We make toys, with our own tool shop and assembly lines, and we need a remote control stunt car on mecanum wheels. It is for children of eight and up who have outgrown cars that only steer. It has to drive ahead, sideways and diagonally, and spin on the spot. It should look like a rock-crawling buggy with an open cockpit and working headlamps.

It will be driven on floors, carpet and dry ground, over books and stones, and picked up by its sides. Dust and grit are normal; water is not. All four wheels must keep pressing on uneven ground, because a mecanum car with one wheel in the air turns off its course.

The car must answer our existing 2.4 GHz handset. It runs on a 7.4 V rechargeable pack, which is charged outside the car on our charger; that ends in a two-pole SM socket of 2.5 mm pitch, like the one to be fitted in the car. A child's parent should reach the pack with one screwdriver and lose no screw.

| Target | Limit |
|---|---|
| Yearly volume | 200,000 |
| Length, width, height | at most 330 x 205 x 180 mm |
| Mass with pack | at most 900 g |
| Supply | 7.4 V |
| Driving time on one charge | at least 15 min |
| Speed ahead on a hard floor | at least 4 km/h |
| Ramp, 1 m long | 20 degrees |
| One wheel on a block, the other three still touching | 30 mm |
| Clear height under the axles | at least 18 mm |
| Flat drop onto the wheels, still drives | 0.5 m |
| Radio range outdoors | at least 20 m |
| Toy safety | EN 71, EN 62115 |

# The design

**What the ramp and the block ask for**

I reckon with a car of 750 g, or 7.4 N. On the 20 degree ramp it needs 7.4 x sin 20° = 2.5 N, or 0.63 N a wheel. Mecanum rollers at 45 degrees also push sideways, and these pushes cancel between the wheels. Each tread therefore grips with 1.41 times its useful force, which takes a friction of about 0.5 on average and more at the upper axle.

A 30 mm block under one wheel, at a track of 144 mm, means a twist of 12 degrees between the axles. A rigid chassis would lift a wheel.

**Two live axles, each hung from one pin**

Independent arms are the first alternative. Even at the full 205 mm of width, only about 30 mm remains between the body and a wheel. Travel of 15 mm up and down would swing such an arm 30 degrees each way, with a bending drive shaft beside it. A single rocking axle could take the 12 degrees, but the body would lean fully with the fixed one.

I choose two live axles that both twist. No drive shaft then crosses a joint; only wires do. On each axle two lower links and one upper arm swing on a common 3 mm steel pin in the tub. The arm ends in a ball at the top of the axle, so just swing and twist are left. A bar across the arm lands on ribs of the housing at 14 degrees. The twist line slopes 20 degrees, so one axle alone gives 144 x sin 14° x cos 20° = 33 mm.

Arms and links are glass-filled nylon, because their necks are only about 3 mm thick.

**Three gear stages in a shallow housing**

Each wheel has its own 130-size motor, and two lie back to back in each axle. Three spur stages of module 0.5 (9:29, 10:32 and 12:36) give 30.9 to 1. Two stages of about 10 to 1 would ask 3.0 mN m of the motor on the ramp, more than the 2.5 mN m that the drivers' current limit allows. With three it is 24.5 / (30.9 x 0.73) = 1.1 mN m, at about 0.37 A. At the limit each tread pushes 1.5 N. The motor's continuous 0.7 mN m covers about 13 degrees, so steeper ramps must be short.

In a straight row the gears would put the motor 32 mm from the wheel axis, and its housing would cover the place of the link's eye. Folded in a zigzag, they put it at 23 mm. At full bump the housing tips by 11 degrees. With a radius of 10.8 mm round the first gear's axis, about what the larger second gear needs, it would then leave only 17.4 mm clear. I take 9.9 mm, which still gives the first gear 0.5 mm of air. The ears round the lower links' eyes have a radius of 4.6 mm, as 4.9 mm would leave 17.9 mm. The axle then hangs 18.0 mm below the wheel axis as the car stands, and 20.8 mm at full bump. With 18 mm to be kept clear, the wheel radius must exceed 38.8 mm; I take 39.

Acetal and nylon gears alternate, so that no gear runs on its own plastic. The two middle gears turn on 2 mm steel pins. The wheel shaft is 5 mm alloy steel in two acetal bushes, heat-treated like a 12.9 screw to yield at 1100 MPa. A plain steel shaft would start to bend at about 370 N on a wheel (370 x 18.4 / 12.3 = 555 MPa), which a flat drop of about 0.3 m may bring. Even if the blow grows in step with the height, 0.5 m brings 555 x 0.5 / 0.3 = 925 MPa. That is for a blow in the middle of the wheel. A roller that lands near its outer end takes it about 9.8 mm further out, and 0.5 m may then bring 925 x 28.2 / 18.4 = 1418 MPa, which would bend this shaft too. At the root of its 4.3 mm hexagon it is even 617 x 21.8 / 8.3 = 1620 MPa. A 6 mm shaft would carry 1.7 times as much as a plain one of 5 mm, but would thin the wall of the wheel's hex driver from 1.2 to 0.8 mm at its tip, and its 6.4 mm collar, which has no room to grow beside the second gear, would leave the output gear a shoulder of only 0.2 mm.

**Nine rollers that hand over without a gap**

With nine rollers, each must bear for 40 degrees of a turn. The tread's end slopes 14.2 degrees, so it bears up to asin(sin 14.2° / sin 45°) = 20.2 degrees each way, or 40.4 in all. Eight rollers of this shape would leave gaps of 4.6 degrees, felt as a rattle.

A soft TPE tread is moulded over a polypropylene core, which turns on a 2 mm steel pin. Two ABS carriers close over the pins with three screws, so no pin needs its own fastening. Carriers come in two hands, and like wheels stand on a diagonal.

**Springs for a body that weighs little**

Wheels and axles make up about 500 g. The remaining 250 g puts 0.6 N on each corner, and through a lever of 74 to 27.7 mm about 1.6 N on each spring; with part of the links it comes nearer 2. A spring of 0.8 mm wire and six active coils has 0.58 N/mm. Compressed from 30 to 26.5 mm it gives 2.0 N, so the piston floats 2.5 mm from its droop stop, with 5.5 mm left for bump.

Wire of 0.65 mm would have about 42% of this rate. I estimate that the tall body would then rest on its twist stop. The shocks have no oil and there is no anti-roll spring.

**Tub, cage and panels**

The tub is an ABS box with the battery below and the board above. A deck closes it and carries four posts for the shocks' upper eyes. The cage's ears close over these eyes, so one screw at each post holds both shock and body.

ABS suits the cage, housings and shock bodies: it takes tapping screws and can be cemented. At 200,000 a year I mould all plastic pieces, which asks for draft, even walls and partings through the cage tubes. Pins and shafts are headed from wire; the wheel shafts are then hardened, tempered and blackened, as plating could make such steel brittle. The side panels, where hands grip, are 1.2 mm aluminium, stamped and tumbled until the edges are free of burrs. Hood and roof are 0.8 mm and bent in the die.

**Pack, board and leads**

Two 14500 cells of 0.8 Ah lie behind a door in the belly. Its M2 screw is kept by a washer and goes into a brass insert. The SM coupling lies beside the cells and lifts out on its leads.

The board carries the radio with a 31 mm wire aerial (a quarter wave), the controller and four bridges limited to 0.74 A each. Between pack and bridges stand a 1.5 A resettable fuse and a transistor that blocks a reversed pack. A slide switch cuts drives and radio. A bimetal cut-out, glued to each motor's can, opens one of its leads when the motor gets too hot. Four thin leads run in a loop from the tub to each axle, with a tie inside each wall, so that a pull doesn't reach plug or motor. Motors, cut-outs, cells, switch, plugs, lamps and screws are bought.

**Building it, and getting back in**

1. Motors, with their cut-outs glued on, go into the case halves, which close over the spacer and the arm's ball.
2. Each axle end is loaded face up with pins, gears, shaft, bushes, link and shock. Its cover goes on, and the axle is turned over.
3. Board and switch go into the tub. Each axle's pivot pin is trapped by a screwed cap from below.
4. The cage is cemented in a jig, fitted out and dropped over the shock posts once the deck is on.
5. Wheels go on last, with one M2.5 screw each, then pack and door.

Four post screws free the body and four more the deck. The board then lies open.

**Check against the brief**

- **Volume:** moulds, dies and headers suit it. The 7.2 million rollers a year set the pace; line capacity is to be tested.
- **Size:** met, 300 x 185 x 157 mm as it stands, of 330 x 205 x 180; 309 long at full bump and 164 high at full droop.
- **Mass:** met, 750 g by estimate, of 900.
- **Supply, fit to the charger, and door:** met, with 2 x 3.7 = 7.4 V, an SM plug of 2.5 mm pitch on the pack, and one screw that stays in the door.
- **Driving time:** met by calculation. 0.8 Ah at an estimated 0.9 A is 53 min; 15 are asked.
- **Speed:** met by calculation, 5.9 km/h with the wheels free and an estimated 5.2 on the floor, against 4.
- **Ramp:** met in torque, 1.1 mN m of the 2.5 allowed; grip is to be tested.
- **Block:** met, 33 mm from one axle and about twice that from both, for a block of 30.
- **Axle clearance:** met as the car stands, 21.0 mm against 18. The 18.2 mm at full bump leaves out play in rollers and bushes and the treads' give; that must be worked out, and may ask for a larger wheel.
- **Drop:** missed, by my estimate. The shaft holds by calculation if the blow comes in the middle of the wheel, but may bend at 0.5 m if a roller lands near its outer end. The 2 mm roller pins may bend in a flat drop of less than 0.3 m. With the blow in the middle of the wheel, a drop of 0.3 m also puts about 600 N on the inner bush's ABS seat, and one of 0.5 m about 600 x 0.5 / 0.3 = 1000 N; near a roller's outer end it is about 32.5 / 22.7 = 1.4 times as much. Shafts, roller pins and bush seats must be worked out for that blow, and may need more room.
- **Range and handset:** to be tested; I still need the handset's radio protocol from you.
- **EN 71 and EN 62115:** to be tested.
- **Ahead, sideways, diagonally, on the spot:** four separate drives and wheels of two hands allow it, once the firmware is written.
- **Dust and grit:** not shown. Rollers and bushes have no seals; their wear is to be tested.

Three weak spots remain. A hard sideways start leans the body to its twist stops for a moment, by estimate; this stays open, and stiffer springs or an anti-roll spring must be worked out. A wheel stopped dead at full speed may put an estimated 0.9 to 2.3 N m through the last gear mesh. Even 0.9 N m is 100 N at the teeth, and by Lewis, with a form factor of about 0.25 for the 12-tooth acetal pinion, 100 / (4 x 0.5 x 0.25) = 200 MPa, about three times what acetal bears. Before release the mesh needs wider or coarser teeth, or a slipping clutch. And stall protection beyond the current limit and the cut-outs depends on firmware that is still to be written. A jammed car could overheat and burn a child. The cut-outs on the motors work without firmware, but their trip point must still be found with locked wheels.

The model that follows doesn't have shafts, roller pins and bush seats for the full drop yet; they must be made, and samples must survive the drop, before its release.

design.py (build123d, millimetres) builds the pieces and their assembly, and ends with product, the parts list, where each made piece names the folder of its shop programs. Its other words: bodies: what moves as one, the first standing still; joins: how the copies of a body hold; joints: a tree, each at 0 in the pose drawn; stops: copies that meet at the end of a range; loops: pins that close a linkage; couples: gears, screws, belts and cables; rolls: how it runs on the floor; springs: their two ends; cables: drawn only; order: each copy with the way it comes from, and how far; show: about six seconds of the product at work; along: threaded on before the wire is fixed; yearly: how many are made in a year; spec: the ratings, loads, sizes and flows of such a product; drives: what moves each axis. Part 1 of 3:

FILE: design.py
"""Climber Power mecanum stunt car. The nose points to -x, the left side to -y."""
from functools import cache
from math import acos, atan2, cos, degrees, dist, hypot, pi, radians, sin, sqrt, tan

from build123d import *

CUT = Mode.SUBTRACT
WALL, DRAFT, BORE_DRAFT = 1.6, 1, 0.6  # mouldings
PILOT, CLEAR, BOSS, WELL = 1.8, 2.6, 5.2, 4.9  # for 2.3 tapping screws
SPIGOT_D, SPIGOT_H, PRESS, PLAY = 4.4, 1.2, 0.05, 0.1  # PRESS: on a knurl
SMALL_PILOT, SMALL_CLEAR, SMALL_BOSS = 1.6, 2.2, 4.6  # for 2.0 tapping screws

# Stance
WHEELBASE, TRACK, WHEEL_R = 222, 144, 39
BELLY_Z, TUB_H, DECK_H = 53, 35, 12
RIM_Z = BELLY_Z + TUB_H
FLOOR_Z = RIM_Z + DECK_H

# Mecanum wheel: z is its axis, pointing outward from the middle plane
ROLLERS, ROLLER_SLANT, ROLLER_D = 9, 45, 15.6
ROLLER_CIRCLE = WHEEL_R - ROLLER_D / 2
TREAD_L, TREAD_END_D = 30.6, 11.8  # each tread bears for 40.4 deg of a turn: overlap 1.01
CORE_L, CORE_D, CORE_NECK_D, CORE_END_D = 34, 9.8, 7.4, 10.8
PIN_D, PIN_POINT, ROLLER_PIN_L, PIN_END_PLAY, PIN_LEAD_IN = 2, 0.2, 40, 0.1, 0.4
ROLLER_BORE, ROLLER_LAND, END_PLAY = 2.2, 16, 0.2  # the land spreads a knock along the pin
FACE_Z, CROWN_T, LUG_R, LUG_AT = 18.4, 2.2, 3.2, 13.2
CREASE, SHOULDER, KNEE, VALLEY = (24, 44), (33.8, 20), (32.3, 35), (31.8, 55)  # corners of the facets: radius, angle
KNEE_DROP = 4.5
DIMPLE, DIMPLE_DEPTH = [(24.8, 35), (30.8, 21.5), (25.4, 13)], 0.7
DRUM_R, DRUM_FOOT_R = 22.2, 20.8
WHEEL_SCREWS, WHEEL_SCREW_R, WHEEL_SCREW_SEAT = 3, 16.5, 3
HEX_AF, HUB_H = 7, 12
CAP_R, CAP_RIM_R, CAP_RIM_H, CAP_DISH, SPOKES = 22.2, 19, 2.2, 4.2, 5
CAP_SEAT, WHEEL_CLEAR, WHEEL_WELL = 2 * WALL, 2.8, 5.6  # for an M2.5 screw

# Axle: x points to the tub, y up, z outward from the car's middle. Gears, shafts and motors
MODULE, PRESSURE_ANGLE, SHIFT, BACKLASH = 0.5, 20, 0.2, 0.03
MOTOR_MESH, MIDDLE_MESH, LAST_MESH = (9, 29), (10, 32), (12, 36)  # teeth of each pinion and of the wheel that it drives
MESH_PLAY = 0.05  # contact ratios 1.3 to 1.4, and still 1.0 with all play in pins and bores against them
MESH_ANGLES = 10, -73, 36  # from the output shaft to the second gear, the first gear and the motor
MOTOR_Z, MOTOR_SHAFT_L = 29, 9.5
BULKHEAD_Z = MOTOR_Z + WALL
GEAR_W, GEAR_GAP, GEAR_FLOAT = 3, 0.7, 0.15
FIRST_Z = 33
SECOND_Z = FIRST_Z + GEAR_W + GEAR_GAP
OUTPUT_Z = SECOND_Z + GEAR_W + GEAR_GAP
OUTPUT_W, GEAR_BORE = 4, PIN_D + PLAY
GEAR_HUB_D, OUTPUT_HUB_D, GEAR_RIM, GEAR_RELIEF, OUTPUT_RELIEF = 4.8, 8.2, 1.3, 1.2, 2  # the gates' stubs lie sunk in the relief between hub and rim
PINION_W, PINION_PRESS = 6, 0.04
PINION_Z = MOTOR_Z + MOTOR_SHAFT_L - PINION_W  # pressed on until it is flush with the shaft's end
COVER_Z = OUTPUT_Z + OUTPUT_W + 0.6
SNOUT_Z, SNOUT_D, SNOUT_END = 55, 12.4, 1.4
GEAR_PIN_Z, GEAR_PIN_L = 30, 18
SHAFT_D, JOURNAL_D, SHAFT_PLAY, COLLAR_D, COLLAR_T = 5, 4, 0.12, 6.4, 1.8
SHAFT_L, SHAFT_AF, SHAFT_HEX_Z = 40, 4.3, TRACK / 2 - HUB_H
SHAFT_Z = TRACK / 2 - WALL - SHAFT_L  # the shaft reaches the wheel's web
SHAFT_THREAD, SHAFT_TAP_DRILL, SHAFT_TAPPED, SHAFT_DRILLED = 2.5, 2.05, 6.5, 8
DRIVER_Z, DRIVER_D = SNOUT_Z + 0.3, 8.6
BUSH_AF, BUSH_HEX_L, BUSH_NOSE_D, BUSH_L = 6.4, 4, 6.2, 6.6
BUSH_Z = OUTPUT_Z - COLLAR_T - GEAR_FLOAT - BUSH_L
OUTER_BUSH_AF, OUTER_BUSH_L = 7.6, SNOUT_Z - SNOUT_END - COVER_Z
CASE_FINS, FIN_X, FIN_H = (8, 16, 24), (-0.5, 5.5), 1.2  # cross fins on top of each half
CASE_R, SUMP_R, CREST_R = 12.8, 9.9, 10.7  # the sump lies close round the first gear, to clear the ground at full bump
CASE_SCREWS, CASE_SCREW_SEAT = [(0, 7), (6.5, -9.5)], 2.8
COVER_SCREW, CABLE_HOLE, CABLE_HOLE_Y = (-16, 0), 4, 1.5  # the last from the motor's axis
MOTOR_D, MOTOR_FLATS, MOTOR_L, MOTOR_NOSE, MOTOR_SHAFT = 20.1, 15.1, 25, 6.1, 2  # 130 can
MOTOR_BOSS, MOTOR_STUB = (10, 2.3), 1.2  # the FA-130 end bell's boss, and the shaft's end behind it
MOTOR_TAB_X, MOTOR_END_PLAY, SPACER_D = 7, 0.2, 12.2
SUPPRESSOR_D, SUPPRESSOR_L, SUPPRESSOR_Y, SUPPRESSOR_Z = 2.5, 3.8, -7.6, 2.4
CUTOUT, CUTOUT_Z, CUTOUT_LEG = (20, 7.5, 3.5), 7, (2.4, 2.6)  # the last is y and z of the leg that takes the motor's lead
BUNDLE_D, TIE_W, TIE_T, TIE_HEAD = 3, 1.8, 0.8, (3.6, 2.4, 3.2)
AXLE_TIE_X, TUB_TIE_X = 9.3, 41.2  # from the motor's axis, and from the tub's middle

# Suspension
LINK_EYE, SHOCK_EYE, ARM_BALL = (40.5, -8.5), (22.5, 19.5), (11, 18)  # on the axle
PIVOT_X, PIVOT_Z, PIVOT_PIN_D, PIVOT_PIN_L = 37, 69, 3, 44  # each axle's arm and links swing on one pin in the tub
LINK_BALL_Y = 10  # the links close in toward the tub, so that the axle twists about a line that slopes only 20 deg
TOWER_X, TOWER_Z = 52, 93
EYE_D, EYE_W, EYE_TILT, POST_D, NECK_T, BALL_PLAY = 9, 6, 14, 4, 2.8, 0.12
CHEEK_R, CHEEK_GAP, CHEEK_T, POST_TOP = 4.9, 2.5, 3.1, 4.4
LINK_CHEEK_R = 4.6  # the lower links' ears are the axle's lowest points at full bump
EYE_Y = BULKHEAD_Z + CHEEK_GAP
CHEEK_Y = EYE_Y + CHEEK_GAP + CHEEK_T
LINK_BALL_D, LINK_H, LINK_W, LINK_NECK, SLOT_FLARE = 7, 7, 4.6, 6.5, 0.1
ARM_BALL_D, ARM_H, ARM_HALF_W, ARM_LEG, ARM_HUB_D = 8, 6, 4.5, 3, 6.8  # the arm's hub lies between the links' balls
STOP_BAR_X, STOP_BAR_Y, STOP_BAR_W, STOP_RIB, TWIST = 12.5, 23, 3.6, (25.5, 10.4), 14  # a bar across the arm, near its ball, lands on a rib of the axle at that twist
SHOCK_HEAD, SHOCK_HEAD_W, SHOCK_HEAD_T, SHOCK_SCREW_X, SHOCK_SHOULDER = (5.5, 14.5), 11.4, 8, 9.5, 1.4
BARREL_D, BARREL_END, CHAMBER, CHAMBER_D, GLAND_D = 9.2, 31.2, (16, 29), 6.2, 3.7  # inside
ROD_D, PISTON_D, SEAT_X, SEAT_D, SEAT_T = 3.5, 6, 41, 12, 1.8
ROD_HEEL, HEEL_SIZE = SEAT_X + 0.6, (6.5, 4)  # the slotted spring seat bears on the rod's heel and is keyed by it
STROKE, DROOP = 8, 2.5  # the car's weight holds each piston off its outer stop by the droop
BUMP = STROKE - DROOP
SPRING_D, SPRING_WIRE, SPRING_COILS, SPRING_L = 11.4, 0.8, 6, SEAT_X - SHOCK_HEAD[1]
SPRING_FREE = 30  # the spring carries the standing car at its fitted length, and still presses at full droop

# Tub: z from its belly
TUB_TOP, TUB_WAIST, TUB_FOOT = (46.4, 33), (44.6, 30.8), (30, 29.8)  # half length and half width
STEP_H, CHAMFER_H, SKIRT_H, BULGE_X, PANEL_X = 25, 12, 9, 33.5, 12.5
PIVOT_H = PIVOT_Z - BELLY_Z
TUB_RIBS, TUB_RIB_PITCH = 16, 2.9
BAY_X, BAY_Y, BAY_H = 28.4, (-16.5, 24), 17
COLUMN_Y, CAP_T = 26.2, 3
DOOR_T, DOOR_HEEL, DOOR_SCREW, DOOR_TILT = 2, 0.6, (0, 27.6), 20  # the door tilts open on its heel
DOOR_RIBS = [(13.3, 14.5, 3), (21.9, 23.3, 6)]  # y from, y to, height: they stiffen the door's free corners, and keep the coupling off the cells
HOOK_X, HOOK_W, HOOK_PLAY = 19, 7, 0.2
INSERT_D, INSERT_L, KEEPER_D, KEEPER_T = 3, 4, 4, 0.5  # M2 insert, and the washer that keeps the door's screw
BOARD_H, BOARD_T, BOARD_X, BOARD_Y, BOARD_R = 22, 1.2, 24, (-13, 25), 1.5
BOARD_SCREWS, BOARD_RESTS = [(-20.5, -9.5), (20.5, 21.5)], [(20.5, -9.5), (-20.5, 23.3)]
AERIAL_PAD, AERIAL_L, AERIAL_H = (21, -4), 31, 7  # a quarter wave at 2.4 GHz
SWITCH_H, SWITCH_SIZE, SWITCH_LEVER, SWITCH_TRAVEL = 11, (12.7, 6.9, 8), (4, 3, 4), 4
SWITCH_FACE, SWITCH_PLAY = -30.8, 0.15
CABLE_Y, CABLE_H, CABLE_NOTCH = 13, 26.5, 4.4
LAMP_WIRE_X = -40.8
PACK, PACK_X, PAD, PAD_CORNER = (52, 29, 14.6), 1.8, (36, 20, 3.5), 3  # two 14500 cells
INLINE_AT, INLINE_W, INLINE_H, INLINE_NOSE = (-10, 18.2), 7, 5.6, 7  # the pack's JST SM coupling lies loose beside it
PIGTAIL_X, PIGTAIL_SLOT, PIGTAIL_WINDOW = -26.2, 2.8, (-22, -13.5, 6.4)
JST_PH, JST_XH = (2, 3.9, 4.5, 6), (2.5, 4.9, 5.8, 7)  # pitch, length beyond the pins, width, height
SOCKETS = {"front": (-19.5, 6, 90), "rear": (19.5, 6, -90), "lamps": (-11, -9, 0), "switch": (-0.5, 20.4, 0), "pack": (-14.2, 20.4, 0)}  # x, y, angle

# Cage: nodes as x and height above the floor
CAGE_Y, BELT_Z, ROOF_Z, LEAN = 37, 123.5, 151.5, 0.25
NOSE_FOLD, NOSE_TAPER, TAIL_FOLD, TAIL_TAPER = -60, 0.115, 99.5, 0.133
MAIN_TUBE, RAIL_TUBE, BRACE_TUBE, SOCKET_D, PEG_D, PEG_L, SOCKET_L = 3.4, 3, 2.6, 4.2, 2.2, 3, 4.5
TONGUE_DROP, TONGUE_SOCKET, TONGUE_X = 4, (2.5, 1.7), 124  # the spare rack's beams end in tongues; their sockets' height inside and outside
EAR_GAP = EYE_W / 2 + 0.2  # the cage's ears drop past the shocks' eyes
HOOD_RAIL_Z = 122
A_FOOT, A_TOP, B_FOOT, B_TOP, C_FOOT = (-51, HOOD_RAIL_Z), (-25, ROOF_Z), (16.5, BELT_Z), (30.5, ROOF_Z), (64.5, BELT_Z)
KINK, CORNER, TAIL = (72, 142), (TAIL_FOLD, 140.5), (131.5, BELT_Z)
NOSE, NOSE_JOINT, NOSE_KNEE, NOSE_FOOT, NOSE_POST_X = (-102, HOOD_RAIL_Z), (-95, HOOD_RAIL_Z), (-89.5, 114.5), (-48.5, 105), -73
SILL = [(-45.5, 120.5), (-33, 113.5), (-12.5, 113.5), (13, BELT_Z)]
KEEL, PANEL_PAD = [(-41.5, 92.5), (40, 92.5)], (15, 107)  # the pad backs the side panel's middle
SHEET_T, BEND_R = 0.8, 1
PANEL_T, PANEL_CORNER = 1.2, 1.4  # the side panels, where the car is gripped, are stiff enough to be tumbled
PANEL_OUTLINE = [(-59.5, 122.3), (-46.5, 123), (-33.5, 115.8), (-12.5, 115.8), (12, 124.4), (105.5, 124.6), (105.5, 122.2), (40.5, 90), (-42.5, 90)]
PANEL_THROUGH, PANEL_BLIND = [(-55.5, 119.8), (15, 121.3)], [(-40.5, 95.7), (33, 93.5), (97, 121.7)]
COCKPIT_Y, COCKPIT_BOSS_Y, DASH_H, ENGINE_DECK_H, ENGINE_H = 33, 32.7, 22.8, 24, 26
HOOD_Z, HOOD_X, HOOD_HALF_W = 124.2, (-103, -53), (33.7, 38.9)
HOOD_SCREWS = [(-98.5, 24), (-56.5, 23.5)]
HOOD_FLANGE, HOOD_NOSE, HOOD_TONGUE = (60, 1.6), (20, 7.5, 11), (54, 10.5, 4)  # angle, length, half width at the tip
HOOD_BULGE, ROOF_BULGE = (-75, 35, 30, 1.6), (8, 38, 30, 1.3)  # x, length, width, height
BULGE_R, RELIEF = 5, 1.5
ROOF_PLATE_Z, ROOF_X, ROOF_HALF_W, VISOR = 153.8, (-26.5, 32.5), 31.5, (42, 12, 14)
ROOF_SCREW_X, ROOF_SCREW_Y = (-20.5, 26), 23
LAMP_WALL_X, LAMP_X, LAMP_Y, LAMP_Z, LAMP_D = -106.5, -102, 17, 115, 3  # the lamps' places
SPARE_D, SPARE_W, SPARE_GROOVES = 48, 16, 30
RACK_BAR_Y, RACK_BAR_W, RACK_BRIDGE_W, RACK_T, RACK_RIB, RACK_DEPTH = 18, 7, 12, 2.8, 1.8, 5.5  # under the spare
SEAT_Y, STEERING_AT, STEERING_D, STEERING_TILT, CONSOLE_H = 15, (-29, 127), 21, 22, 19


def polar(r, angle, about=(0, 0)):
    return about[0] + r * cos(radians(angle)), about[1] + r * sin(radians(angle))


def between(a, b, x):
    """The point at x on the line from a to b."""
    return x, a[1] + (b[1] - a[1]) * (x - a[0]) / (b[0] - a[0])


SECOND_AXIS = polar(MODULE * sum(LAST_MESH) / 2 + MESH_PLAY, MESH_ANGLES[0])
FIRST_AXIS = polar(MODULE * sum(MIDDLE_MESH) / 2 + MESH_PLAY, MESH_ANGLES[1], SECOND_AXIS)
MOTOR_AXIS = polar(MODULE * sum(MOTOR_MESH) / 2 + MESH_PLAY, MESH_ANGLES[2], FIRST_AXIS)
LEAD_Y = MOTOR_AXIS[1] + CABLE_HOLE_Y
PIVOT = WHEELBASE / 2 - PIVOT_X, PIVOT_Z - WHEEL_R  # seen from the axle
TOWER = WHEELBASE / 2 - TOWER_X, TOWER_Z - WHEEL_R
LINK_L, ARM_L, SHOCK_L = dist(LINK_EYE, PIVOT), dist(ARM_BALL, PIVOT), dist(SHOCK_EYE, TOWER)
LINK_OFFSET = EYE_Y - LINK_BALL_Y
RACK_L, RACK_TILT = dist(CORNER, TAIL), degrees(atan2(CORNER[1] - TAIL[1], TAIL[0] - CORNER[0]))


# ---------------------------------------------------------------- sketches and features that many pieces share

def disc(d, at=(0, 0)):
    with BuildSketch() as s:
        with Locations(at):
            Circle(d / 2)
    return s.sketch


def shape(points, r=0):
    area = sum(a[0] * b[1] - a[1] * b[0] for a, b in zip(points, [*points[1:], points[0]]))
    with BuildSketch() as s:
        Polygon(*(points if area > 0 else points[::-1]), align=None)
        if r:
            fillet(s.vertices(), r)
    return s.sketch


def plate(x0, x1, y0, y1, r=0):
    return shape([(x0, y0), (x1, y0), (x1, y1), (x0, y1)], r)


def centred(half_x, half_y, r=0):
    return plate(-half_x, half_x, -half_y, half_y, r)


def belt(*circles):
    """The outline stretched counter-clockwise round circles (x, y, r); r = 0 is a corner."""
    spans = list(zip(circles, [*circles[1:], circles[0]]))
    ways = [degrees(atan2(b[1] - a[1], b[0] - a[0]) - acos((a[2] - b[2]) / dist(a[:2], b[:2]))) for a, b in spans]
    with BuildSketch() as s:
        with BuildLine():
            for (a, b), way, before in zip(spans, ways, [ways[-1], *ways]):
                if a[2]:
                    ThreePointArc(*(polar(a[2], w, a) for w in (before, before + (way - before) % 360 / 2, way)))
                Line(polar(a[2], way, a), polar(b[2], way, b))
        make_face()
    return s.sketch


def drafted(outline, z0, z1, draft=DRAFT):
    """The outline at z0, extruded to z1 and narrowing on its way."""
    with BuildPart() as p:
        extrude(outline, abs(z1 - z0), dir=(0, 0, 1), taper=draft)
        if z1 < z0:
            mirror(about=Plane.XY, mode=Mode.REPLACE)
    return Pos(0, 0, z0) * p.part


def straight(outline, z0, z1):
    return drafted(outline, z0, z1, 0)


def barrel(outline, z0, parting, z1):
    """Drafted both ways from the parting."""
    return drafted(outline, parting, z0) + drafted(outline, parting, z1)


def lofted(*levels):
    """Straight walls from one (outline, z) to the next."""
    with BuildPart() as p:
        loft([Pos(0, 0, z) * outline for outline, z in levels], ruled=True)
    return p.part


def turned(*profile):
    """A profile of (r, z) revolved about z; a pair of points is an arc through the first to the second."""
    with BuildPart() as p:
        with BuildSketch(Plane.XZ):
            with BuildLine():
                here = profile[0]
                for step in (*profile[1:], profile[0]):
                    arc = isinstance(step[0], tuple)
                    ThreePointArc(here, *step) if arc else Line(here, step)
                    here = step[1] if arc else step
            make_face()
        revolve(axis=Axis.Z)
    return p.part


def tube(a, b, d, short=0):
    way = Vector(b) - Vector(a)
    return Solid.make_cylinder(d / 2, way.length - 2 * short, Plane(Vector(a) + way.normalized() * short, z_dir=way))


def ball(d, at=(0, 0, 0)):
    return Pos(at) * Solid.make_sphere(d / 2)


def pilot(at, z0, z1, d=PILOT, land=3):
    """A cored hole with a lead-in at z0, drafted down to a land of its true size at z1."""
    way, run = 1 if z1 > z0 else -1, abs(z1 - z0) - 0.3 - land
    mouth = d / 2 + run * tan(radians(BORE_DRAFT)) if run > 0.5 else d / 2
    neck = [(d / 2, z1 - land * way)] if run > 0.5 else []
    return Pos(*at) * turned((0, z0), (mouth + 0.2, z0), (mouth, z0 + 0.3 * way), *neck, (d / 2, z1), (0, z1))


ALONG_X = Rot(0, 90, 0)
FLIP = Rot(180, 0, 0)


# ---------------------------------------------------------------- wheels

@cache
def facets(top, reach):
    """A disc whose face, at height top, is notched into nine slanted teeth."""
    crease, shoulder, valley = (Vector(*polar(*p), top) for p in (CREASE, SHOULDER, VALLEY))
    knee = Vector(*polar(*KNEE), top - KNEE_DROP)
    keel = knee - crease
    vee = Face(Wire.make_polygon([knee, knee + (shoulder - knee) * 3, knee + (valley - knee) * 3]))
    with BuildPart() as p:
        add(straight(disc(2 * reach), -1, top))
        with PolarLocations(0, ROLLERS):
            add(Solid.extrude(Pos(keel * -1.5) * vee, keel * 3.6), mode=CUT)
    return p.part


def roller_place(k, hand=1):
    return Rot(0, 0, hand * k * 360 / ROLLERS) * Pos(ROLLER_CIRCLE, 0, 0) * Rot(-hand * ROLLER_SLANT, 0, 0)


@cache
def crown(pocket_w):
    """What all four carriers share: the toothed ring with its pin pockets, and the drum."""
    pitch, lug = 360 / ROLLERS, (ROLLER_CIRCLE, LUG_AT)
    lug_r, lug_angle = hypot(*lug), degrees(atan2(lug[1], lug[0]))
    star = [(*polar(r, angle + k * pitch), size) for k in range(ROLLERS) for r, angle, size in ((lug_r, lug_angle, LUG_R), (*KNEE, 0), (*VALLEY, 0))]
    with BuildPart() as thrust:  # the face that the roller's end runs on
        add(drafted(disc(2 * LUG_R - 0.4, lug), FACE_Z, 0))
        add(facets(FACE_Z - CROWN_T / 2, WHEEL_R), mode=Mode.INTERSECT)
        split(bisect_by=Plane(roller_place(0) * Pos(0, 0, CORE_L / 2 + END_PLAY)))
    seat, tip, face = (PIN_D + PLAY) / 2, ROLLER_PIN_L / 2 + PIN_END_PLAY, CORE_L / 2 + END_PLAY
    corners = [polar(across, 90 + ROLLER_SLANT, polar(along, ROLLER_SLANT)) for along, across in ((CORE_L / 2, seat), (tip, seat), (tip, PIN_POINT - PIN_D / 2))]
    side_view, half = shape([*corners, (corners[2][0] + 0.1, 5), (corners[0][0], 5)]), pocket_w / 2  # the upright wall bears on the pin's point, and keeps the pin on its seat
    pocket = Plane.YZ.location * straight(side_view, 0, WHEEL_R) & drafted(plate(ROLLER_CIRCLE - half - 0.1, ROLLER_CIRCLE + half + 0.1, 0, WHEEL_R), 4, FACE_Z, BORE_DRAFT)
    funnel = shape([(side * x, z) for side in (1, -1) for x, z in ((half + 2 * PIN_LEAD_IN, face - PIN_LEAD_IN), (half - 0.1, face + PIN_LEAD_IN + 0.1))[::side]])
    lead_in = roller_place(0) * Plane.XZ.location * straight(funnel, seat, -2 * LUG_R)
    with BuildPart() as p:
        add(drafted(belt(*star), FACE_Z + 1, 0))
        add(facets(FACE_Z, WHEEL_R), mode=Mode.INTERSECT)
        add(facets(FACE_Z - CROWN_T, WHEEL_R), mode=CUT)
        with PolarLocations(0, ROLLERS):
            add(thrust.part)
            add([pocket, lead_in], mode=CUT)  # open toward the other carrier, which traps the pin
            add(drafted(shape([polar(*c) for c in DIMPLE], 0.5), FACE_Z, FACE_Z - DIMPLE_DEPTH, 25), mode=CUT)
        add(turned((0, 0), (DRUM_FOOT_R, 0), (DRUM_R, FACE_Z - CROWN_T), (DRUM_R, FACE_Z), (0, FACE_Z)))
        add(turned((0, WALL), (DRUM_FOOT_R - WALL, WALL), (DRUM_R - WALL, FACE_Z - 0.4), (DRUM_R - WALL + 0.4, FACE_Z), (0, FACE_Z)), mode=CUT)
    return p.part


def make_outer_carrier(hand=1):
    with BuildPart() as p:
        add(crown(PIN_D + PLAY))
        add(turned((3.9, WALL), (6.2, WALL), (5.6, HUB_H), (4.3, HUB_H)))  # guides the wheel centre's stem
        with PolarLocations(0, WHEEL_SCREWS):
            add(drafted(plate(5, DRUM_FOOT_R - 1, -0.7, 0.7), WALL, 7))
            add(drafted(disc(BOSS, (WHEEL_SCREW_R, 0)), WALL, 8))
            add(drafted(disc(SPIGOT_D, (WHEEL_SCREW_R, 0)), 0, -SPIGOT_H))  # locates and clocks the inner carrier
            add(pilot((WHEEL_SCREW_R, 0), -SPIGOT_H, 6.5), mode=CUT)
        add(straight(disc(WHEEL_CLEAR), 0, WALL), mode=CUT)
        if hand < 0:
            mirror(about=Plane.XZ, mode=Mode.REPLACE)
    return p.part


def hexagon(across_flats):
    return shape([polar(across_flats / 2 / cos(radians(30)), 60 * k) for k in range(6)])


def make_inner_carrier(hand=1):
    with BuildPart() as p:
        add(crown(PIN_D - PRESS))  # these pockets pinch the pins, so that the rollers stand until the outer carrier is on
        add(drafted(disc(11.6), WALL, HUB_H))
        add(drafted(hexagon(HEX_AF + 0.3), HUB_H, WALL, BORE_DRAFT), mode=CUT)  # 7 mm wheel hex
        add(lofted((hexagon(HEX_AF + 0.2), HUB_H - 0.5), (hexagon(HEX_AF + 1.2), HUB_H)), mode=CUT)
        with PolarLocations(0, WHEEL_SCREWS):
            add(drafted(plate(5, WHEEL_SCREW_R, -0.7, 0.7), WALL, 8))
            add(drafted(belt((WHEEL_SCREW_R, 0, 4.1), (DRUM_FOOT_R - 3.5, 0, 3.4)), WALL, HUB_H))
            add(drafted(disc(WELL + 0.2, (WHEEL_SCREW_R, 0)), HUB_H, WHEEL_SCREW_SEAT, BORE_DRAFT), mode=CUT)
            add(straight(disc(SPIGOT_D + 0.15, (WHEEL_SCREW_R, 0)), 0, SPIGOT_H), mode=CUT)
            add(straight(disc(CLEAR, (WHEEL_SCREW_R, 0)), 0, WHEEL_SCREW_SEAT), mode=CUT)
        add(straight(disc(WHEEL_CLEAR), 0, WALL), mode=CUT)
        if hand < 0:
            mirror(about=Plane.XZ, mode=Mode.REPLACE)
    return p.part


def make_outer_carrier_mirrored():
    return make_outer_carrier(-1)


def make_inner_carrier_mirrored():
    return make_inner_carrier(-1)


def roller_bore():
    end, land, r = CORE_L / 2, ROLLER_LAND / 2, ROLLER_BORE / 2
    return turned((0, -end), (r + 0.1, -end), (r, -land), (r, land), (r + 0.1, end), (0, end))


def make_roller_core():
    end, inside, r = CORE_L / 2, TREAD_L / 2, CORE_END_D / 2
    with BuildPart() as p:
        add(turned((0, -end), (r - 2, 0.1 - end), ((r - 0.7, 0.6 - end), (r, -inside)), (CORE_NECK_D / 2, 0.5 - inside),
                   ((CORE_D / 2, 0), (CORE_NECK_D / 2, inside - 0.5)), (r, inside), ((r - 0.7, end - 0.6), (r - 2, end - 0.1)), (0, end)))
        add(roller_bore(), mode=CUT)
    return p.part


def make_roller_tread():
    end, r = TREAD_L / 2, TREAD_END_D / 2
    with BuildPart() as p:
        add(turned((CORE_NECK_D / 2, end - 0.5), ((CORE_D / 2, 0), (CORE_NECK_D / 2, 0.5 - end)), (CORE_END_D / 2, -end), (r, -end), ((ROLLER_D / 2, 0), (r, end)), (CORE_END_D / 2, end)))
    return p.part


def pin_profile(length, d=PIN_D):
    r, end = d / 2, length / 2
    return [(0, -end), (r - PIN_POINT, -end), (r, PIN_POINT - end), (r, end - PIN_POINT), (r - PIN_POINT, end), (0, end)]


def steel_pin(length, d=PIN_D):
    with BuildPart() as p:
        add(turned(*pin_profile(length, d)))
    return p.part


def make_roller_pin():
    return steel_pin(ROLLER_PIN_L)


def cap_dish(top, bottom):
    """A layer of the wheel centre's dished face, between two depths."""
    rim = FACE_Z + CAP_RIM_H - 0.9
    return turned((3, rim - CAP_DISH - top), (CAP_RIM_R, rim - top), (CAP_RIM_R, rim - bottom), (3, rim - CAP_DISH - bottom))


def make_wheel_centre():
    top, spigot, hub = FACE_Z + CAP_RIM_H, DRUM_R - WALL - 0.3, FACE_Z + CAP_RIM_H - CAP_DISH
    with BuildPart() as relief:
        with PolarLocations(0, SPOKES):
            add(straight(shape([(5.2, -1.7), (13.6, -3.9), (17, -6.2), (17.8, 0), (17, 6.2), (13.6, 3.9), (5.2, 1.7)], 0.4), 0, top))
        with PolarLocations(0, SPOKES, start_angle=180 / SPOKES):
            add(straight(plate(7.5, 17.6, -0.6, 0.6, 0.3), 0, top))
            for side in (1, -1):
                add(straight(belt((12, 2.2 * side, 0.55), (16.9, 3.05 * side, 0.7)), 0, top))
        add(cap_dish(-1, 1.2), mode=Mode.INTERSECT)
    with BuildPart() as p:
        add(turned((spigot, FACE_Z - 2.2), (spigot, FACE_Z), (CAP_R, FACE_Z), (CAP_R - 0.1, top - 1), ((CAP_R - 0.45, top - 0.3), (CAP_R - 1.1, top)),
                   (CAP_RIM_R + 0.5, top), (CAP_RIM_R - 0.2, top - 1), (CAP_RIM_R - 0.3, FACE_Z - 2.2)))
        add(cap_dish(0, 2.5))
        add(turned((0, WALL), (3.2, WALL), (3.6, WALL + 0.4), (4, hub - 3), (4.6, hub - 2), (4.5, hub - 0.4), (4, hub), (0, hub)))
        add(relief.part, mode=CUT)
        with PolarLocations(0, SPOKES):
            add(straight(shape([(5.7, -1.4), (13.4, -3.4), (13.4, 3.4), (5.7, 1.4)], 0.9), HUB_H, top), mode=CUT)
        add(drafted(disc(WHEEL_WELL), hub, CAP_SEAT, BORE_DRAFT), mode=CUT)
        add(straight(disc(WHEEL_CLEAR), 0, CAP_SEAT), mode=CUT)
    return p.part


# ---------------------------------------------------------------- gear trains

def teeth(count, shift):
    """Involute spur teeth, one of them on +x."""
    alpha, pitch_r = radians(PRESSURE_ANGLE), MODULE * count / 2
    base, tip, root = pitch_r * cos(alpha), pitch_r + MODULE * (1 + shift), pitch_r - MODULE * (1.25 - shift)
    foot, involute = max(base, root), lambda a: tan(a) - a

    def half(r):
        return degrees((pi / 2 + 2 * shift * tan(alpha) - BACKLASH / MODULE) / count + involute(alpha) - involute(acos(base / r)))

    flank = foot, (foot + tip) / 2, tip
    with BuildLine() as tooth:
        for side in (-1, 1):
            ThreePointArc(*(polar(r, side * half(r)) for r in flank))
            if foot > root:
                Line(polar(root, side * half(foot)), polar(foot, side * half(foot)))
        Line(polar(tip, -half(tip)), polar(tip, half(tip)))
        Line(polar(root, half(foot)), polar(root, 360 / count - half(foot)))
    with BuildSketch() as s:
        make_face([Rot(0, 0, k * 360 / count) * edge for k in range(count) for edge in tooth.edges()])
    return s.sketch


def make_pinion():
    with BuildPart() as p:
        extrude(teeth(MOTOR_MESH[0], SHIFT), PINION_W, dir=(0, 0, 1))
        add(pilot((0, 0), 0, PINION_W, MOTOR_SHAFT - PINION_PRESS, land=PINION_W), mode=CUT)  # pressed on the 130 motor's plain shaft, as its maker asks
    return p.part


def gear_web(count, hub_d):
    """The radii between which a wheel of so many teeth is relieved."""
    return hub_d / 2, MODULE * (count / 2 - 1.25 - SHIFT) - GEAR_RIM


def gear_relief(count, hub_d, depth):
    hub, rim = gear_web(count, hub_d)
    return turned((hub, 0), (rim, 0), (rim - 0.2, depth), (hub + 0.2, depth))


def compound_gear(wheel_teeth, pinion_teeth, length):
    with BuildPart() as p:
        extrude(teeth(wheel_teeth, -SHIFT), GEAR_W, dir=(0, 0, 1))
        extrude(teeth(pinion_teeth, SHIFT), length, dir=(0, 0, 1))
        add(gear_relief(wheel_teeth, GEAR_HUB_D, GEAR_RELIEF), mode=CUT)
        add(pilot((0, 0), 0, length, GEAR_BORE, land=length), mode=CUT)
    return p.part


def make_first_gear():
    return compound_gear(MOTOR_MESH[1], MIDDLE_MESH[0], OUTPUT_Z - GEAR_FLOAT - FIRST_Z)


def make_second_gear():
    return compound_gear(MIDDLE_MESH[1], LAST_MESH[0], COVER_Z - GEAR_FLOAT - SECOND_Z)


def make_output_gear():
    with BuildPart() as p:
        extrude(teeth(LAST_MESH[1], -SHIFT), OUTPUT_W, dir=(0, 0, 1))
        add(straight(disc(OUTPUT_HUB_D), 0, COVER_Z - GEAR_FLOAT - OUTPUT_Z))
        add(gear_relief(LAST_MESH[1], OUTPUT_HUB_D, OUTPUT_RELIEF), mode=CUT)
        add(pilot((0, 0), 0, COVER_Z - OUTPUT_Z, SHAFT_D - PRESS, land=OUTPUT_W), mode=CUT)
    return p.part


def make_gear_pin():
    return steel_pin(GEAR_PIN_L)


def shaft_profile():
    r, journal, seat = SHAFT_D / 2, JOURNAL_D / 2, OUTPUT_Z - SHAFT_Z
    return [(0, 0), (journal - 0.3, 0), (journal, 0.3), (journal, seat - COLLAR_T), (COLLAR_D / 2, seat - COLLAR_T), (COLLAR_D / 2, seat), (r, seat),
            (r, SHAFT_L - 0.5), (r - 0.5, SHAFT_L), (0, SHAFT_L)]


def make_output_shaft():
    """Knurled under the gear. Its hexagon drives the wheel, and the wheel's screw goes into its end."""
    with BuildPart() as p:
        add(turned(*shaft_profile()))
        add(straight(disc(COLLAR_D) - hexagon(SHAFT_AF), SHAFT_HEX_Z - SHAFT_Z, SHAFT_L), mode=CUT)
        add(straight(disc(SHAFT_TAP_DRILL), SHAFT_L, SHAFT_L - SHAFT_DRILLED), mode=CUT)
        add(straight(disc(SHAFT_THREAD), SHAFT_L, SHAFT_L - SHAFT_TAPPED), mode=CUT)  # M2.5
    return p.part


def bush_bore(shaft_d, length):
    r = (shaft_d + SHAFT_PLAY) / 2
    return turned((0, 0), (r + 0.2, 0), (r, 0.3), (r, length - 0.3), (r + 0.2, length), (0, length))


def make_bush():
    """Keyed by its hexagon, and shut in by the shaft's collar."""
    with BuildPart() as p:
        add(drafted(hexagon(BUSH_AF), BUSH_HEX_L, 0, BORE_DRAFT))
        add(drafted(disc(BUSH_NOSE_D), BUSH_HEX_L, BUSH_L))
        add(bush_bore(JOURNAL_D, BUSH_L), mode=CUT)
    return p.part


def make_outer_bush():
    """Keyed by its hexagon, and shut in between the output gear and the end of the cover's snout."""
    with BuildPart() as p:
        add(drafted(hexagon(OUTER_BUSH_AF), 0, OUTER_BUSH_L, BORE_DRAFT))
        chamfer(p.edges().group_by(Axis.Z)[-1], 0.3)
        add(bush_bore(SHAFT_D, OUTER_BUSH_L), mode=CUT)
    return p.part


def bush_seat(across_flats, shaft_d, mouth, floor, wall_z):
    """Features of a seat for a bush, with a clear hole from its floor through to wall_z."""
    add(drafted(hexagon(across_flats + PLAY), mouth, floor, BORE_DRAFT), mode=CUT)
    add(lofted((hexagon(across_flats), mouth + (0.4 if floor > mouth else -0.4)), (hexagon(across_flats + 0.5), mouth)), mode=CUT)
    add(drafted(disc(shaft_d + 0.7), floor, wall_z), mode=CUT)


def make_hex_driver():
    """Slips over the shaft's hexagon, down to its shoulder; the wheel shuts it in."""
    length, shoulder = SHAFT_Z + SHAFT_L - DRIVER_Z, SHAFT_HEX_Z - DRIVER_Z
    with BuildPart() as p:
        add(drafted(hexagon(HEX_AF + 0.2), shoulder - 0.3, length, BORE_DRAFT))  # 7 mm wheel hex
        chamfer(p.edges().group_by(Axis.Z)[-1], 0.4)
        add(drafted(disc(DRIVER_D), shoulder - 0.3, 0))
        add(pilot((0, 0), 0, shoulder, SHAFT_D + SHAFT_PLAY, land=shoulder), mode=CUT)
        add(drafted(hexagon(SHAFT_AF + 0.3), length, shoulder, BORE_DRAFT), mode=CUT)
    return p.part


def motor_outline(d):
    with BuildSketch() as s:
        Circle(d / 2)
        Rectangle(d + 1, MOTOR_FLATS + d - MOTOR_D, mode=Mode.INTERSECT)
    return s.sketch


def make_motor():
    with BuildPart() as p:
        add(straight(motor_outline(MOTOR_D), 0, 5 - MOTOR_L))
        fillet(p.faces().sort_by(Axis.Z)[-1].edges(), 0.9)
        add(straight(motor_outline(MOTOR_D - 1), 5 - MOTOR_L, -MOTOR_L))
        add(straight(disc(MOTOR_NOSE), 0, WALL))
        add([straight(disc(MOTOR_BOSS[0]), -MOTOR_L, -MOTOR_L - MOTOR_BOSS[1]), straight(disc(MOTOR_SHAFT), -MOTOR_L, -MOTOR_L - MOTOR_BOSS[1] - MOTOR_STUB)])
        add(straight(disc(MOTOR_SHAFT + 0.04), -2.6, WALL), mode=CUT)
        with Locations((-MOTOR_TAB_X, 0, -MOTOR_L - 1.5), (MOTOR_TAB_X, 0, -MOTOR_L - 1.5)):
            Box(0.4, 2, 3)
    return p.part


def make_motor_shaft():
    with BuildPart() as p:
        add(straight(disc(MOTOR_SHAFT), -2.5, MOTOR_SHAFT_L))
        chamfer(p.edges().group_by(Axis.Z)[-1], 0.2)
    return p.part


def make_suppressor():
    """Across a motor's terminals; the origin lies on the motor's axis."""
    x = MOTOR_TAB_X - 0.43
    with BuildPart() as p:
        with BuildLine():
            FilletPolyline((-x, 0.8), (-x, SUPPRESSOR_Y), (x, SUPPRESSOR_Y), (x, 0.8), radius=1.5)
        with BuildSketch(Plane.XZ.offset(-0.8)):
            with Locations((-x, 0)):
                Circle(0.25)
        sweep()
        add(tube((-SUPPRESSOR_L / 2, SUPPRESSOR_Y, 0), (SUPPRESSOR_L / 2, SUPPRESSOR_Y, 0), SUPPRESSOR_D))
    return p.part


def make_thermal_cutout():
    """Glued to a motor's round side, in series with one terminal; the origin lies on the motor's axis."""
    length, width, thickness = CUTOUT
    side, (lead_y, leg_z) = -MOTOR_D / 2, CUTOUT_LEG
    x, tab_y = side - thickness / 2, -0.6
    with BuildPart() as p:
        add(straight(plate(side - thickness, side, -width / 2, width / 2, 1), CUTOUT_Z, CUTOUT_Z + length))
        add([tube((x, y, leg_z - 0.5), (x, y, CUTOUT_Z + 1), 0.8) for y in (tab_y, lead_y)])
        add(tube((x, tab_y, leg_z), (-MOTOR_TAB_X - 0.18, tab_y, leg_z), 0.6))
    return p.part


def make_cable_tie():
    """Drawn tight round leads just inside a wall, it takes a pull off the plug or the terminals."""
    length, height, width = TIE_HEAD
    with BuildPart() as p:
        add(straight(disc(BUNDLE_D + 2 * TIE_T), -TIE_W / 2, TIE_W / 2))
        add(straight(plate(-length / 2, length / 2, -BUNDLE_D / 2 - height, -BUNDLE_D / 2 - 0.1, 0.4), -width / 2, width / 2))
        add(straight(disc(BUNDLE_D), -width, width), mode=CUT)
    return p.part


def make_motor_spacer():
    """A ring between the two end bells, centred on their bosses."""
    half, bore = MOTOR_Z - MOTOR_L - MOTOR_END_PLAY, (MOTOR_BOSS[0] + PLAY) / 2
    with BuildPart() as p:
        add(barrel(disc(SPACER_D), -half, 0, half))
        add(turned((0, -half), (bore + 0.3, -half), (bore + 0.05, 0.3 - half), (bore, 0), (bore + 0.05, half - 0.3), (bore + 0.3, half), (0, half)), mode=CUT)
    return p.part


# ---------------------------------------------------------------- axle housings

def case_outline(inset=0):
    return belt((0, 0, CASE_R - inset), (*FIRST_AXIS, SUMP_R - inset), (*MOTOR_AXIS, CASE_R - inset), (*SECOND_AXIS, CREST_R - inset))


def ear_outlines():
    """The ears of the lower link, the shock and the cover's third screw."""
    return [belt((*LINK_EYE, LINK_CHEEK_R), (31, 2, 1), (25, -11.5, 1)), belt((*SHOCK_EYE, CHEEK_R), (17.5, 10.6, 1), (28, 7.8, 1)),
            belt((*COVER_SCREW, 3), (-10.5, -4, 1), (-10.5, 4, 1))]


def pivot_post(pivot):
    """Features of an inner cheek, about the eye's centre: a cup and a post with its pilot hole."""
    add(pivot * ball(EYE_D + 2 * BALL_PLAY), mode=CUT)
    add(pivot * drafted(disc(POST_D + 0.1), -CHEEK_GAP - CHEEK_T + 0.6, POST_TOP, BORE_DRAFT))
    add(pivot * pilot((0, 0), POST_TOP, POST_TOP - 8, SMALL_PILOT), mode=CUT)


def pivot_cup(pivot):
    """Features of an outer cheek, which the screw draws onto the post."""
    add(pivot * ball(EYE_D + 2 * BALL_PLAY), mode=CUT)
    add(pivot * straight(disc(POST_D + 0.1), 0, POST_TOP), mode=CUT)
    add(pivot * straight(disc(SMALL_CLEAR), 0, 8), mode=CUT)


def make_axle_case(hand=1):
    """Half of an axle, which holds one motor. The screws go in from hand 1."""
    u, w = ARM_BALL
    with BuildPart() as room:
        add(drafted(case_outline(1.3), 0, MOTOR_Z, BORE_DRAFT))
        for x, y in CASE_SCREWS:
            add(drafted(belt((x, y, 4), (x, y * 1.5, 2)), MOTOR_Z, 0, BORE_DRAFT), mode=CUT)
        for x in (-4, 4):  # the motor's cradle
            for y0, y1 in ((MOTOR_FLATS / 2 + 0.05, 20), (-20, -MOTOR_FLATS / 2 - 0.05)):
                add(Pos(*MOTOR_AXIS) * drafted(plate(x - 0.8, x + 0.8, y0, y1), MOTOR_Z, 8, BORE_DRAFT), mode=CUT)
    with BuildPart() as p:
        add(drafted(case_outline(), BULKHEAD_Z, 0, BORE_DRAFT))
        add(drafted(belt((u, w, 4.8), (u - 3.8, 11, 1), (u + 3.8, 11, 1)), BULKHEAD_Z, CHEEK_GAP, BORE_DRAFT))
        for angle in (100, 122, 144):
            add(drafted(disc(2.4, polar(CASE_R - 0.3, angle)), BULKHEAD_Z, 0, BORE_DRAFT))
        add(drafted(disc(STOP_BAR_W, STOP_RIB), BULKHEAD_Z, STOP_BAR_Y - 7, BORE_DRAFT))
        for z in CASE_FINS:
            add(Plane.ZX.location * drafted(plate(z - 0.9, z + 0.9, *FIN_X), CASE_R - 1, CASE_R + FIN_H, 5))
        for ear in ear_outlines():
            add(drafted(ear, BULKHEAD_Z, BULKHEAD_Z - CHEEK_T))
        add(room.part, mode=CUT)
        add(drafted(belt((u, w, 3.2), (u - 1.7, 14.4, 1.5), (u + 1.7, 14.4, 1.5)), BULKHEAD_Z, 5.6, BORE_DRAFT), mode=CUT)
        add(ball(ARM_BALL_D + 2 * BALL_PLAY, (u, w, 0)), mode=CUT)
        add(drafted(case_outline(WALL + 0.1), BULKHEAD_Z, BULKHEAD_Z + 1.2, 5))  # lip inside the cover
        add(straight(case_outline(WALL + 1.2), BULKHEAD_Z, BULKHEAD_Z + 1.2), mode=CUT)
        add(drafted(hexagon(BUSH_AF + 2.15), BULKHEAD_Z, BUSH_Z + BUSH_HEX_L, BORE_DRAFT))
        bush_seat(BUSH_AF, JOURNAL_D, BUSH_Z + BUSH_HEX_L, BUSH_Z, MOTOR_Z)
        for axis, top in ((FIRST_AXIS, FIRST_Z - GEAR_FLOAT), (SECOND_AXIS, SECOND_Z - GEAR_FLOAT)):
            add(drafted(disc(4.4, axis), BULKHEAD_Z, top, BORE_DRAFT))
            add(pilot(axis, top, GEAR_PIN_Z, GEAR_BORE), mode=CUT)
        add(pilot(MOTOR_AXIS, MOTOR_Z, BULKHEAD_Z, MOTOR_NOSE + 0.1), mode=CUT)  # centres the 130 motor's nose
        for eye in (LINK_EYE, SHOCK_EYE):
            pivot_post(Pos(*eye, EYE_Y))
        add(drafted(disc(SMALL_BOSS, COVER_SCREW), BULKHEAD_Z, EYE_Y + CHEEK_GAP))
        add(pilot(COVER_SCREW, EYE_Y + CHEEK_GAP, MOTOR_Z + 0.5, SMALL_PILOT), mode=CUT)
        for at in CASE_SCREWS:
            add(drafted(disc(WELL + 0.5, at), BULKHEAD_Z, CASE_SCREW_SEAT if hand > 0 else 7.5, BORE_DRAFT), mode=CUT)
            if hand > 0:
                add(straight(disc(SPIGOT_D + 0.15, at), 0, SPIGOT_H), mode=CUT)
                add(straight(disc(CLEAR, at), 0, CASE_SCREW_SEAT), mode=CUT)
            else:
                add(drafted(disc(SPIGOT_D, at), 0, -SPIGOT_H))
                add(pilot(at, -SPIGOT_H, 6.2), mode=CUT)
        add(Pos(MOTOR_AXIS[0], LEAD_Y) * ALONG_X * straight(disc(CABLE_HOLE), 9, 15), mode=CUT)
        if hand < 0:
            mirror(about=Plane.XZ, mode=Mode.REPLACE)
    return p.part


def make_gear_cover(hand=1):
    ears, top, foot = EYE_Y + CHEEK_GAP, COVER_Z + WALL, SNOUT_D / 2 - 1
    with BuildPart() as p:
        add(barrel(case_outline(-0.1), BULKHEAD_Z, ears, top))
        fillet(p.edges().group_by(Axis.Z)[-1], 2)
        for ear in ear_outlines():
            add(drafted(ear, ears, CHEEK_Y))
        add(drafted(case_outline(WALL), BULKHEAD_Z, COVER_Z), mode=CUT)
        add(drafted(disc(SNOUT_D), top, SNOUT_Z, 2))
        with PolarLocations(0, 4, start_angle=45):
            add(lofted((plate(foot, 10.2, -0.7, 0.7), top), (plate(foot, foot + 1.1, -0.5, 0.5), SNOUT_Z - 2)))
        add(drafted(disc(4.6, FIRST_AXIS), COVER_Z, OUTPUT_Z))
        for axis, mouth in ((FIRST_AXIS, OUTPUT_Z), (SECOND_AXIS, COVER_Z)):
            add(drafted(disc(5, axis), top, GEAR_PIN_Z + GEAR_PIN_L + 1.4, 10))
            add(pilot(axis, mouth, GEAR_PIN_Z + GEAR_PIN_L + 0.2, GEAR_BORE), mode=CUT)
        bush_seat(OUTER_BUSH_AF, SHAFT_D, COVER_Z, COVER_Z + OUTER_BUSH_L, SNOUT_Z)
        for eye in (LINK_EYE, SHOCK_EYE):
            pivot_cup(Pos(*eye, EYE_Y))
        add(straight(disc(SMALL_CLEAR, COVER_SCREW), ears, CHEEK_Y), mode=CUT)
        if hand < 0:
            mirror(about=Plane.XZ, mode=Mode.REPLACE)
    return p.part


def make_axle_case_mirrored():
    return make_axle_case(-1)


def make_gear_cover_mirrored():
    return make_gear_cover(-1)


# ---------------------------------------------------------------- links and shocks: x runs along each

def flared_bore(waist_d, length):
    """A bore that flares both ways, so that it tilts on its post or pin."""
    half = length / 2
    mouth = waist_d / 2 + half * tan(radians(EYE_TILT))
    return turned((0, -half), (mouth, -half), (waist_d / 2, 0), (mouth, half), (0, half))


def ball_eye(x=0):
    """Features of an eye: a slice of a ball with a flared bore."""
    half, rim = EYE_W / 2, sqrt(EYE_D ** 2 - EYE_W ** 2) / 2
    add(Pos(x, 0) * turned((0, -half), (rim, -half), ((EYE_D / 2, 0), (rim, half)), (0, half)))
    add(Pos(x, 0) * flared_bore(POST_D + 0.3, EYE_W), mode=CUT)


def bar(*stations):
    """A bar through stations (x, width, thickness, z), drafted from its middle."""
    def section(x, w, t, z):
        lean = t / 2 * tan(radians(6))
        return Plane.YZ.offset(x) * shape([(w / 2, z), (w / 2 - lean, z + t / 2), (lean - w / 2, z + t / 2), (-w / 2, z), (lean - w / 2, z - t / 2), (w / 2 - lean, z - t / 2)])
    with BuildPart() as p:
        loft([section(*s) for s in stations], ruled=True)
    return p.part


def link_offset(x):
    return between((LINK_NECK, 0), (LINK_L - LINK_NECK, -LINK_OFFSET), x)[1]

def make_lower_link():
    first, last = LINK_NECK + 3.5, LINK_L - LINK_NECK - 4.5
    with BuildPart() as p:
        add(bar((3, 5.2, NECK_T, 0), (LINK_NECK, 6, NECK_T, 0), (first, LINK_H, LINK_W, link_offset(first)), (last, LINK_H, LINK_W, link_offset(last)),
                (LINK_L - LINK_NECK, 4.2, 3.4, -LINK_OFFSET), (LINK_L - 2, 3.8, 3.4, -LINK_OFFSET)))
        for side in (1, -1):
            add(bar(*[(x, w, t, link_offset(x) + side * LINK_W / 2) for x, w, t in ((first + 0.5, 3, 0.2), (first + 2, 3.6, 2.6), (last - 2, 3.6, 2.6), (last - 0.5, 3, 0.2))]), mode=CUT)
        ball_eye()
        add(ball(LINK_BALL_D, (LINK_L, 0, -LINK_OFFSET)))
        add(Pos(LINK_L, 0, -LINK_OFFSET) * flared_bore(PIVOT_PIN_D + 0.2, LINK_BALL_D + 1), mode=CUT)
    return p.part


def make_upper_arm():
    fork, tip, inner, bore = ARM_L * 0.4, ARM_L - 9, ARM_HALF_W - ARM_LEG, (PIVOT_PIN_D + PLAY) / 2
    end = ARM_HALF_W + 0.05
    with BuildPart() as p:
        add(barrel(shape([(0, -ARM_HALF_W), (fork, -ARM_HALF_W), (tip, -3.2), (tip + 3, -1.2), (tip + 3, 1.2), (tip, 3.2), (fork, ARM_HALF_W), (0, ARM_HALF_W)]), -ARM_H / 2, 0, ARM_H / 2))
        for way in (1, -1):  # pockets leave a web, which carries the axle's side load from leg to leg
            add(drafted(plate(ARM_HUB_D / 2 + 1, fork - 1, -inner, inner, 0.6), way * ARM_H / 2, way * WALL / 2), mode=CUT)
            add(drafted(shape([(fork + 2, -inner), (tip - 1, -0.7), (tip - 1, 0.7), (fork + 2, inner)], 0.4), way * ARM_H / 2, way * WALL / 2), mode=CUT)
        add(barrel(Pos(ARM_L - STOP_BAR_X, 0) * plate(-STOP_BAR_W / 2, STOP_BAR_W / 2, -STOP_BAR_Y, STOP_BAR_Y, 1), -ARM_H / 2, 0, ARM_H / 2))
        add(tube((0, -end, 0), (0, end, 0), ARM_HUB_D))
        add(Rot(90, 0, 0) * turned((0, -end), (bore + 0.3, -end), (bore, 0.3 - end), (bore, end - 0.3), (bore + 0.3, end), (0, end)), mode=CUT)
        add(bar((tip + 1, 3.2, ARM_H - 1, 0), (ARM_L - 2, 3.1, ARM_H - 1, 0)))
        add(ball(ARM_BALL_D, (ARM_L, 0, 0)))
        add(Pos(ARM_L, 0) * turned((0, -5), (1.7, -5), (1.5, 0), (1.7, 5), (0, 5)), mode=CUT)
    return p.part


def make_pivot_pin():
    return steel_pin(PIVOT_PIN_L, PIVOT_PIN_D)


SHOCK_PEGS = [(SHOCK_SCREW_X, 3.6), (SHOCK_SCREW_X, -3.6)]


def shock_shell(side, start):
    """Half of a shock's body, on that side of z = 0."""
    end, r, room, gland = SHOCK_HEAD[1], BARREL_D / 2, CHAMBER_D / 2, GLAND_D / 2
    with BuildPart() as p:
        add(ALONG_X * turned((0, end - 1.6), (SEAT_D / 2, end - 1.4), (SEAT_D / 2, end - 0.05), (r, end), (r, BARREL_END - 0.8), (r - 0.6, BARREL_END - 0.1), (0, BARREL_END)))
        add(ALONG_X * turned((0, CHAMBER[0] - 0.1), (room, CHAMBER[0]), (room, CHAMBER[1]), (gland, CHAMBER[1] + 0.05), (gland, BARREL_END), (0, BARREL_END)), mode=CUT)
        split(bisect_by=Plane.XY)
        add(drafted(plate(start, end - 0.6, -SHOCK_HEAD_W / 2, SHOCK_HEAD_W / 2, 1), 0, SHOCK_HEAD_T / 2, 3))
        if side < 0:
            mirror(about=Plane.XY, mode=Mode.REPLACE)
    return p.part


def make_shock_body():
    with BuildPart() as p:
        add(bar((3, 5.2, NECK_T, 0), (SHOCK_HEAD[0] + 1, 5.8, NECK_T, 0)))
        add(shock_shell(-1, SHOCK_HEAD[0]))
        add(drafted(plate(SHOCK_HEAD[0], SHOCK_HEAD[1], -SHOCK_HEAD_W / 2, SHOCK_HEAD_W / 2, 1), 0, SHOCK_HEAD_T / 2, 3)  # a shoulder takes the whole neck before the cover begins
            & drafted(plate(0, SHOCK_HEAD[0] + SHOCK_SHOULDER, -SEAT_D, SEAT_D), 0, SHOCK_HEAD_T / 2, BORE_DRAFT))
        ball_eye()
        add(pilot((SHOCK_SCREW_X, 0), 0, -SHOCK_HEAD_T / 2, SMALL_PILOT), mode=CUT)
        for at in SHOCK_PEGS:
            add(pilot(at, 0, -2.6, 1.9), mode=CUT)
    return p.part


def make_shock_cover():
    with BuildPart() as p:
        add(shock_shell(1, SHOCK_HEAD[0] + SHOCK_SHOULDER + PLAY))
        for at in SHOCK_PEGS:
            add(drafted(disc(1.8, at), 0, -2, 3))
        add(straight(disc(SMALL_CLEAR, (SHOCK_SCREW_X, 0)), 0, SHOCK_HEAD_T / 2), mode=CUT)
    return p.part


def make_shock_rod():
    top, foot = CHAMBER[0] + BUMP, CHAMBER[1] - DROOP
    r, land = ROD_D / 2, PISTON_D / 2
    with BuildPart() as p:
        add(ALONG_X * turned((0, top - 0.1), (land, top), (land, top + 1.4), (r, top + 1.6), (r, foot - 1.6), (land, foot - 1.4), (land, foot), (r, foot + 0.05), (r, ROD_HEEL + 0.5), (0, ROD_HEEL + 0.5)))
        add(bar((ROD_HEEL, *HEEL_SIZE, 0), (SEAT_X + SEAT_T, *HEEL_SIZE, 0), (SHOCK_L - 6, 5.6, NECK_T, 0), (SHOCK_L - 3, 5.2, NECK_T, 0)))
        ball_eye(SHOCK_L)
    return p.part


def make_spring_seat():
    """Slipped sideways onto the rod under the spring, which then holds it down on the heel; z runs along the rod."""
    spigot, slot, (width, thickness) = SPRING_D - 2 * SPRING_WIRE - 0.4, ROD_D / 2 + PLAY, HEEL_SIZE
    with BuildPart() as p:
        add([drafted(disc(SEAT_D), 0, SEAT_T, 5), drafted(disc(spigot), 0, -1.3, 12)])
        add(straight(belt((0, 0, slot), (SEAT_D, 0, slot + 0.3)), -SEAT_T, SEAT_T), mode=CUT)
        add(straight(centred(thickness / 2 + PLAY, width / 2 + PLAY), ROD_HEEL - SEAT_X, SEAT_T), mode=CUT)
    return p.part


def make_spring():
    with BuildPart() as p:
        add(straight(disc(SPRING_D), 0, SPRING_L))
        add(straight(disc(SPRING_D - 2 * SPRING_WIRE), 0, SPRING_L), mode=CUT)
    return p.part


# ---------------------------------------------------------------- chassis

ENDS = [Rot(0, 0, 0), Rot(0, 0, 180)]
COLUMNS = [(x, y) for x in (-PIVOT_X, PIVOT_X) for y in (-COLUMN_Y, COLUMN_Y)]
POCKET_Y = TUB_WAIST[1] - WALL


def tub_side(z):
    return TUB_TOP[1] - (TUB_H - z) * tan(radians(DRAFT))


def bulge_end(z):
    return between((0, TUB_FOOT[0]), (STEP_H, BULGE_X), z)[1]


def bay(grow=0):
    return drafted(plate(-BAY_X - grow, BAY_X + grow, BAY_Y[0] - grow, BAY_Y[1] + grow, 1 + grow), 0, BAY_H + grow, BORE_DRAFT)


@cache
def tub_form(inset):
    """The tub as a solid; with an inset, the room inside it."""
    far, r = TUB_TOP[0] + 5, 2.5 - inset
    levels = [(TUB_WAIST[0] - 0.4, TUB_FOOT[1], inset), (TUB_WAIST[0] - 0.2, tub_side(CHAMFER_H), CHAMFER_H), (TUB_WAIST[0], tub_side(STEP_H), STEP_H), (*TUB_TOP, TUB_H)]
    with BuildPart() as p:
        add(lofted(*[(centred(x - inset, y - inset, r), z) for x, y, z in levels]))
        add(drafted(centred(PANEL_X - inset, tub_side(CHAMFER_H) - inset), CHAMFER_H, inset))
        with Locations(*ENDS):
            for side in (1, -1):
                add(lofted(*[(plate(bulge_end(z) - inset, far, side * (y - inset), side * far), z) for y, z in ((TUB_WAIST[1] - 0.4, 0), (TUB_WAIST[1], STEP_H + inset))]), mode=CUT)
            add(lofted(*[(plate(bulge_end(z) - inset, far, -far, far), z) for z in (0, SKIRT_H)]), mode=CUT)
            wide = far if inset else POCKET_Y
            add(drafted(plate(TUB_FOOT[0] - inset, far, -wide, wide), 0, PIVOT_H + inset, BORE_DRAFT), mode=CUT)
        add(bay(inset), mode=CUT)
    return p.part


def pivot_seats(grow=0):
    """The seats of one axle's pin and links, about the pivot line; x points to the axle."""
    end = PIVOT_PIN_L / 2 + 0.3 + grow
    with BuildPart() as p:
        add(tube((0, -end, 0), (0, end, 0), PIVOT_PIN_D + PLAY + 2 * grow))
        for side in (1, -1):
            add(ball(LINK_BALL_D + 2 * (BALL_PLAY + grow), (0, side * LINK_BALL_Y, 0)))
    return p.part


def arm_tunnel(grow=0):
    return drafted(plate(-ARM_HUB_D / 2 - 0.3 - grow, 14, -ARM_HALF_W - 0.25 - grow, ARM_HALF_W + 0.25 + grow), 0, 4.2 + grow)


PIVOT_LINES = [end * Pos(PIVOT_X, 0, PIVOT_H) for end in ENDS]
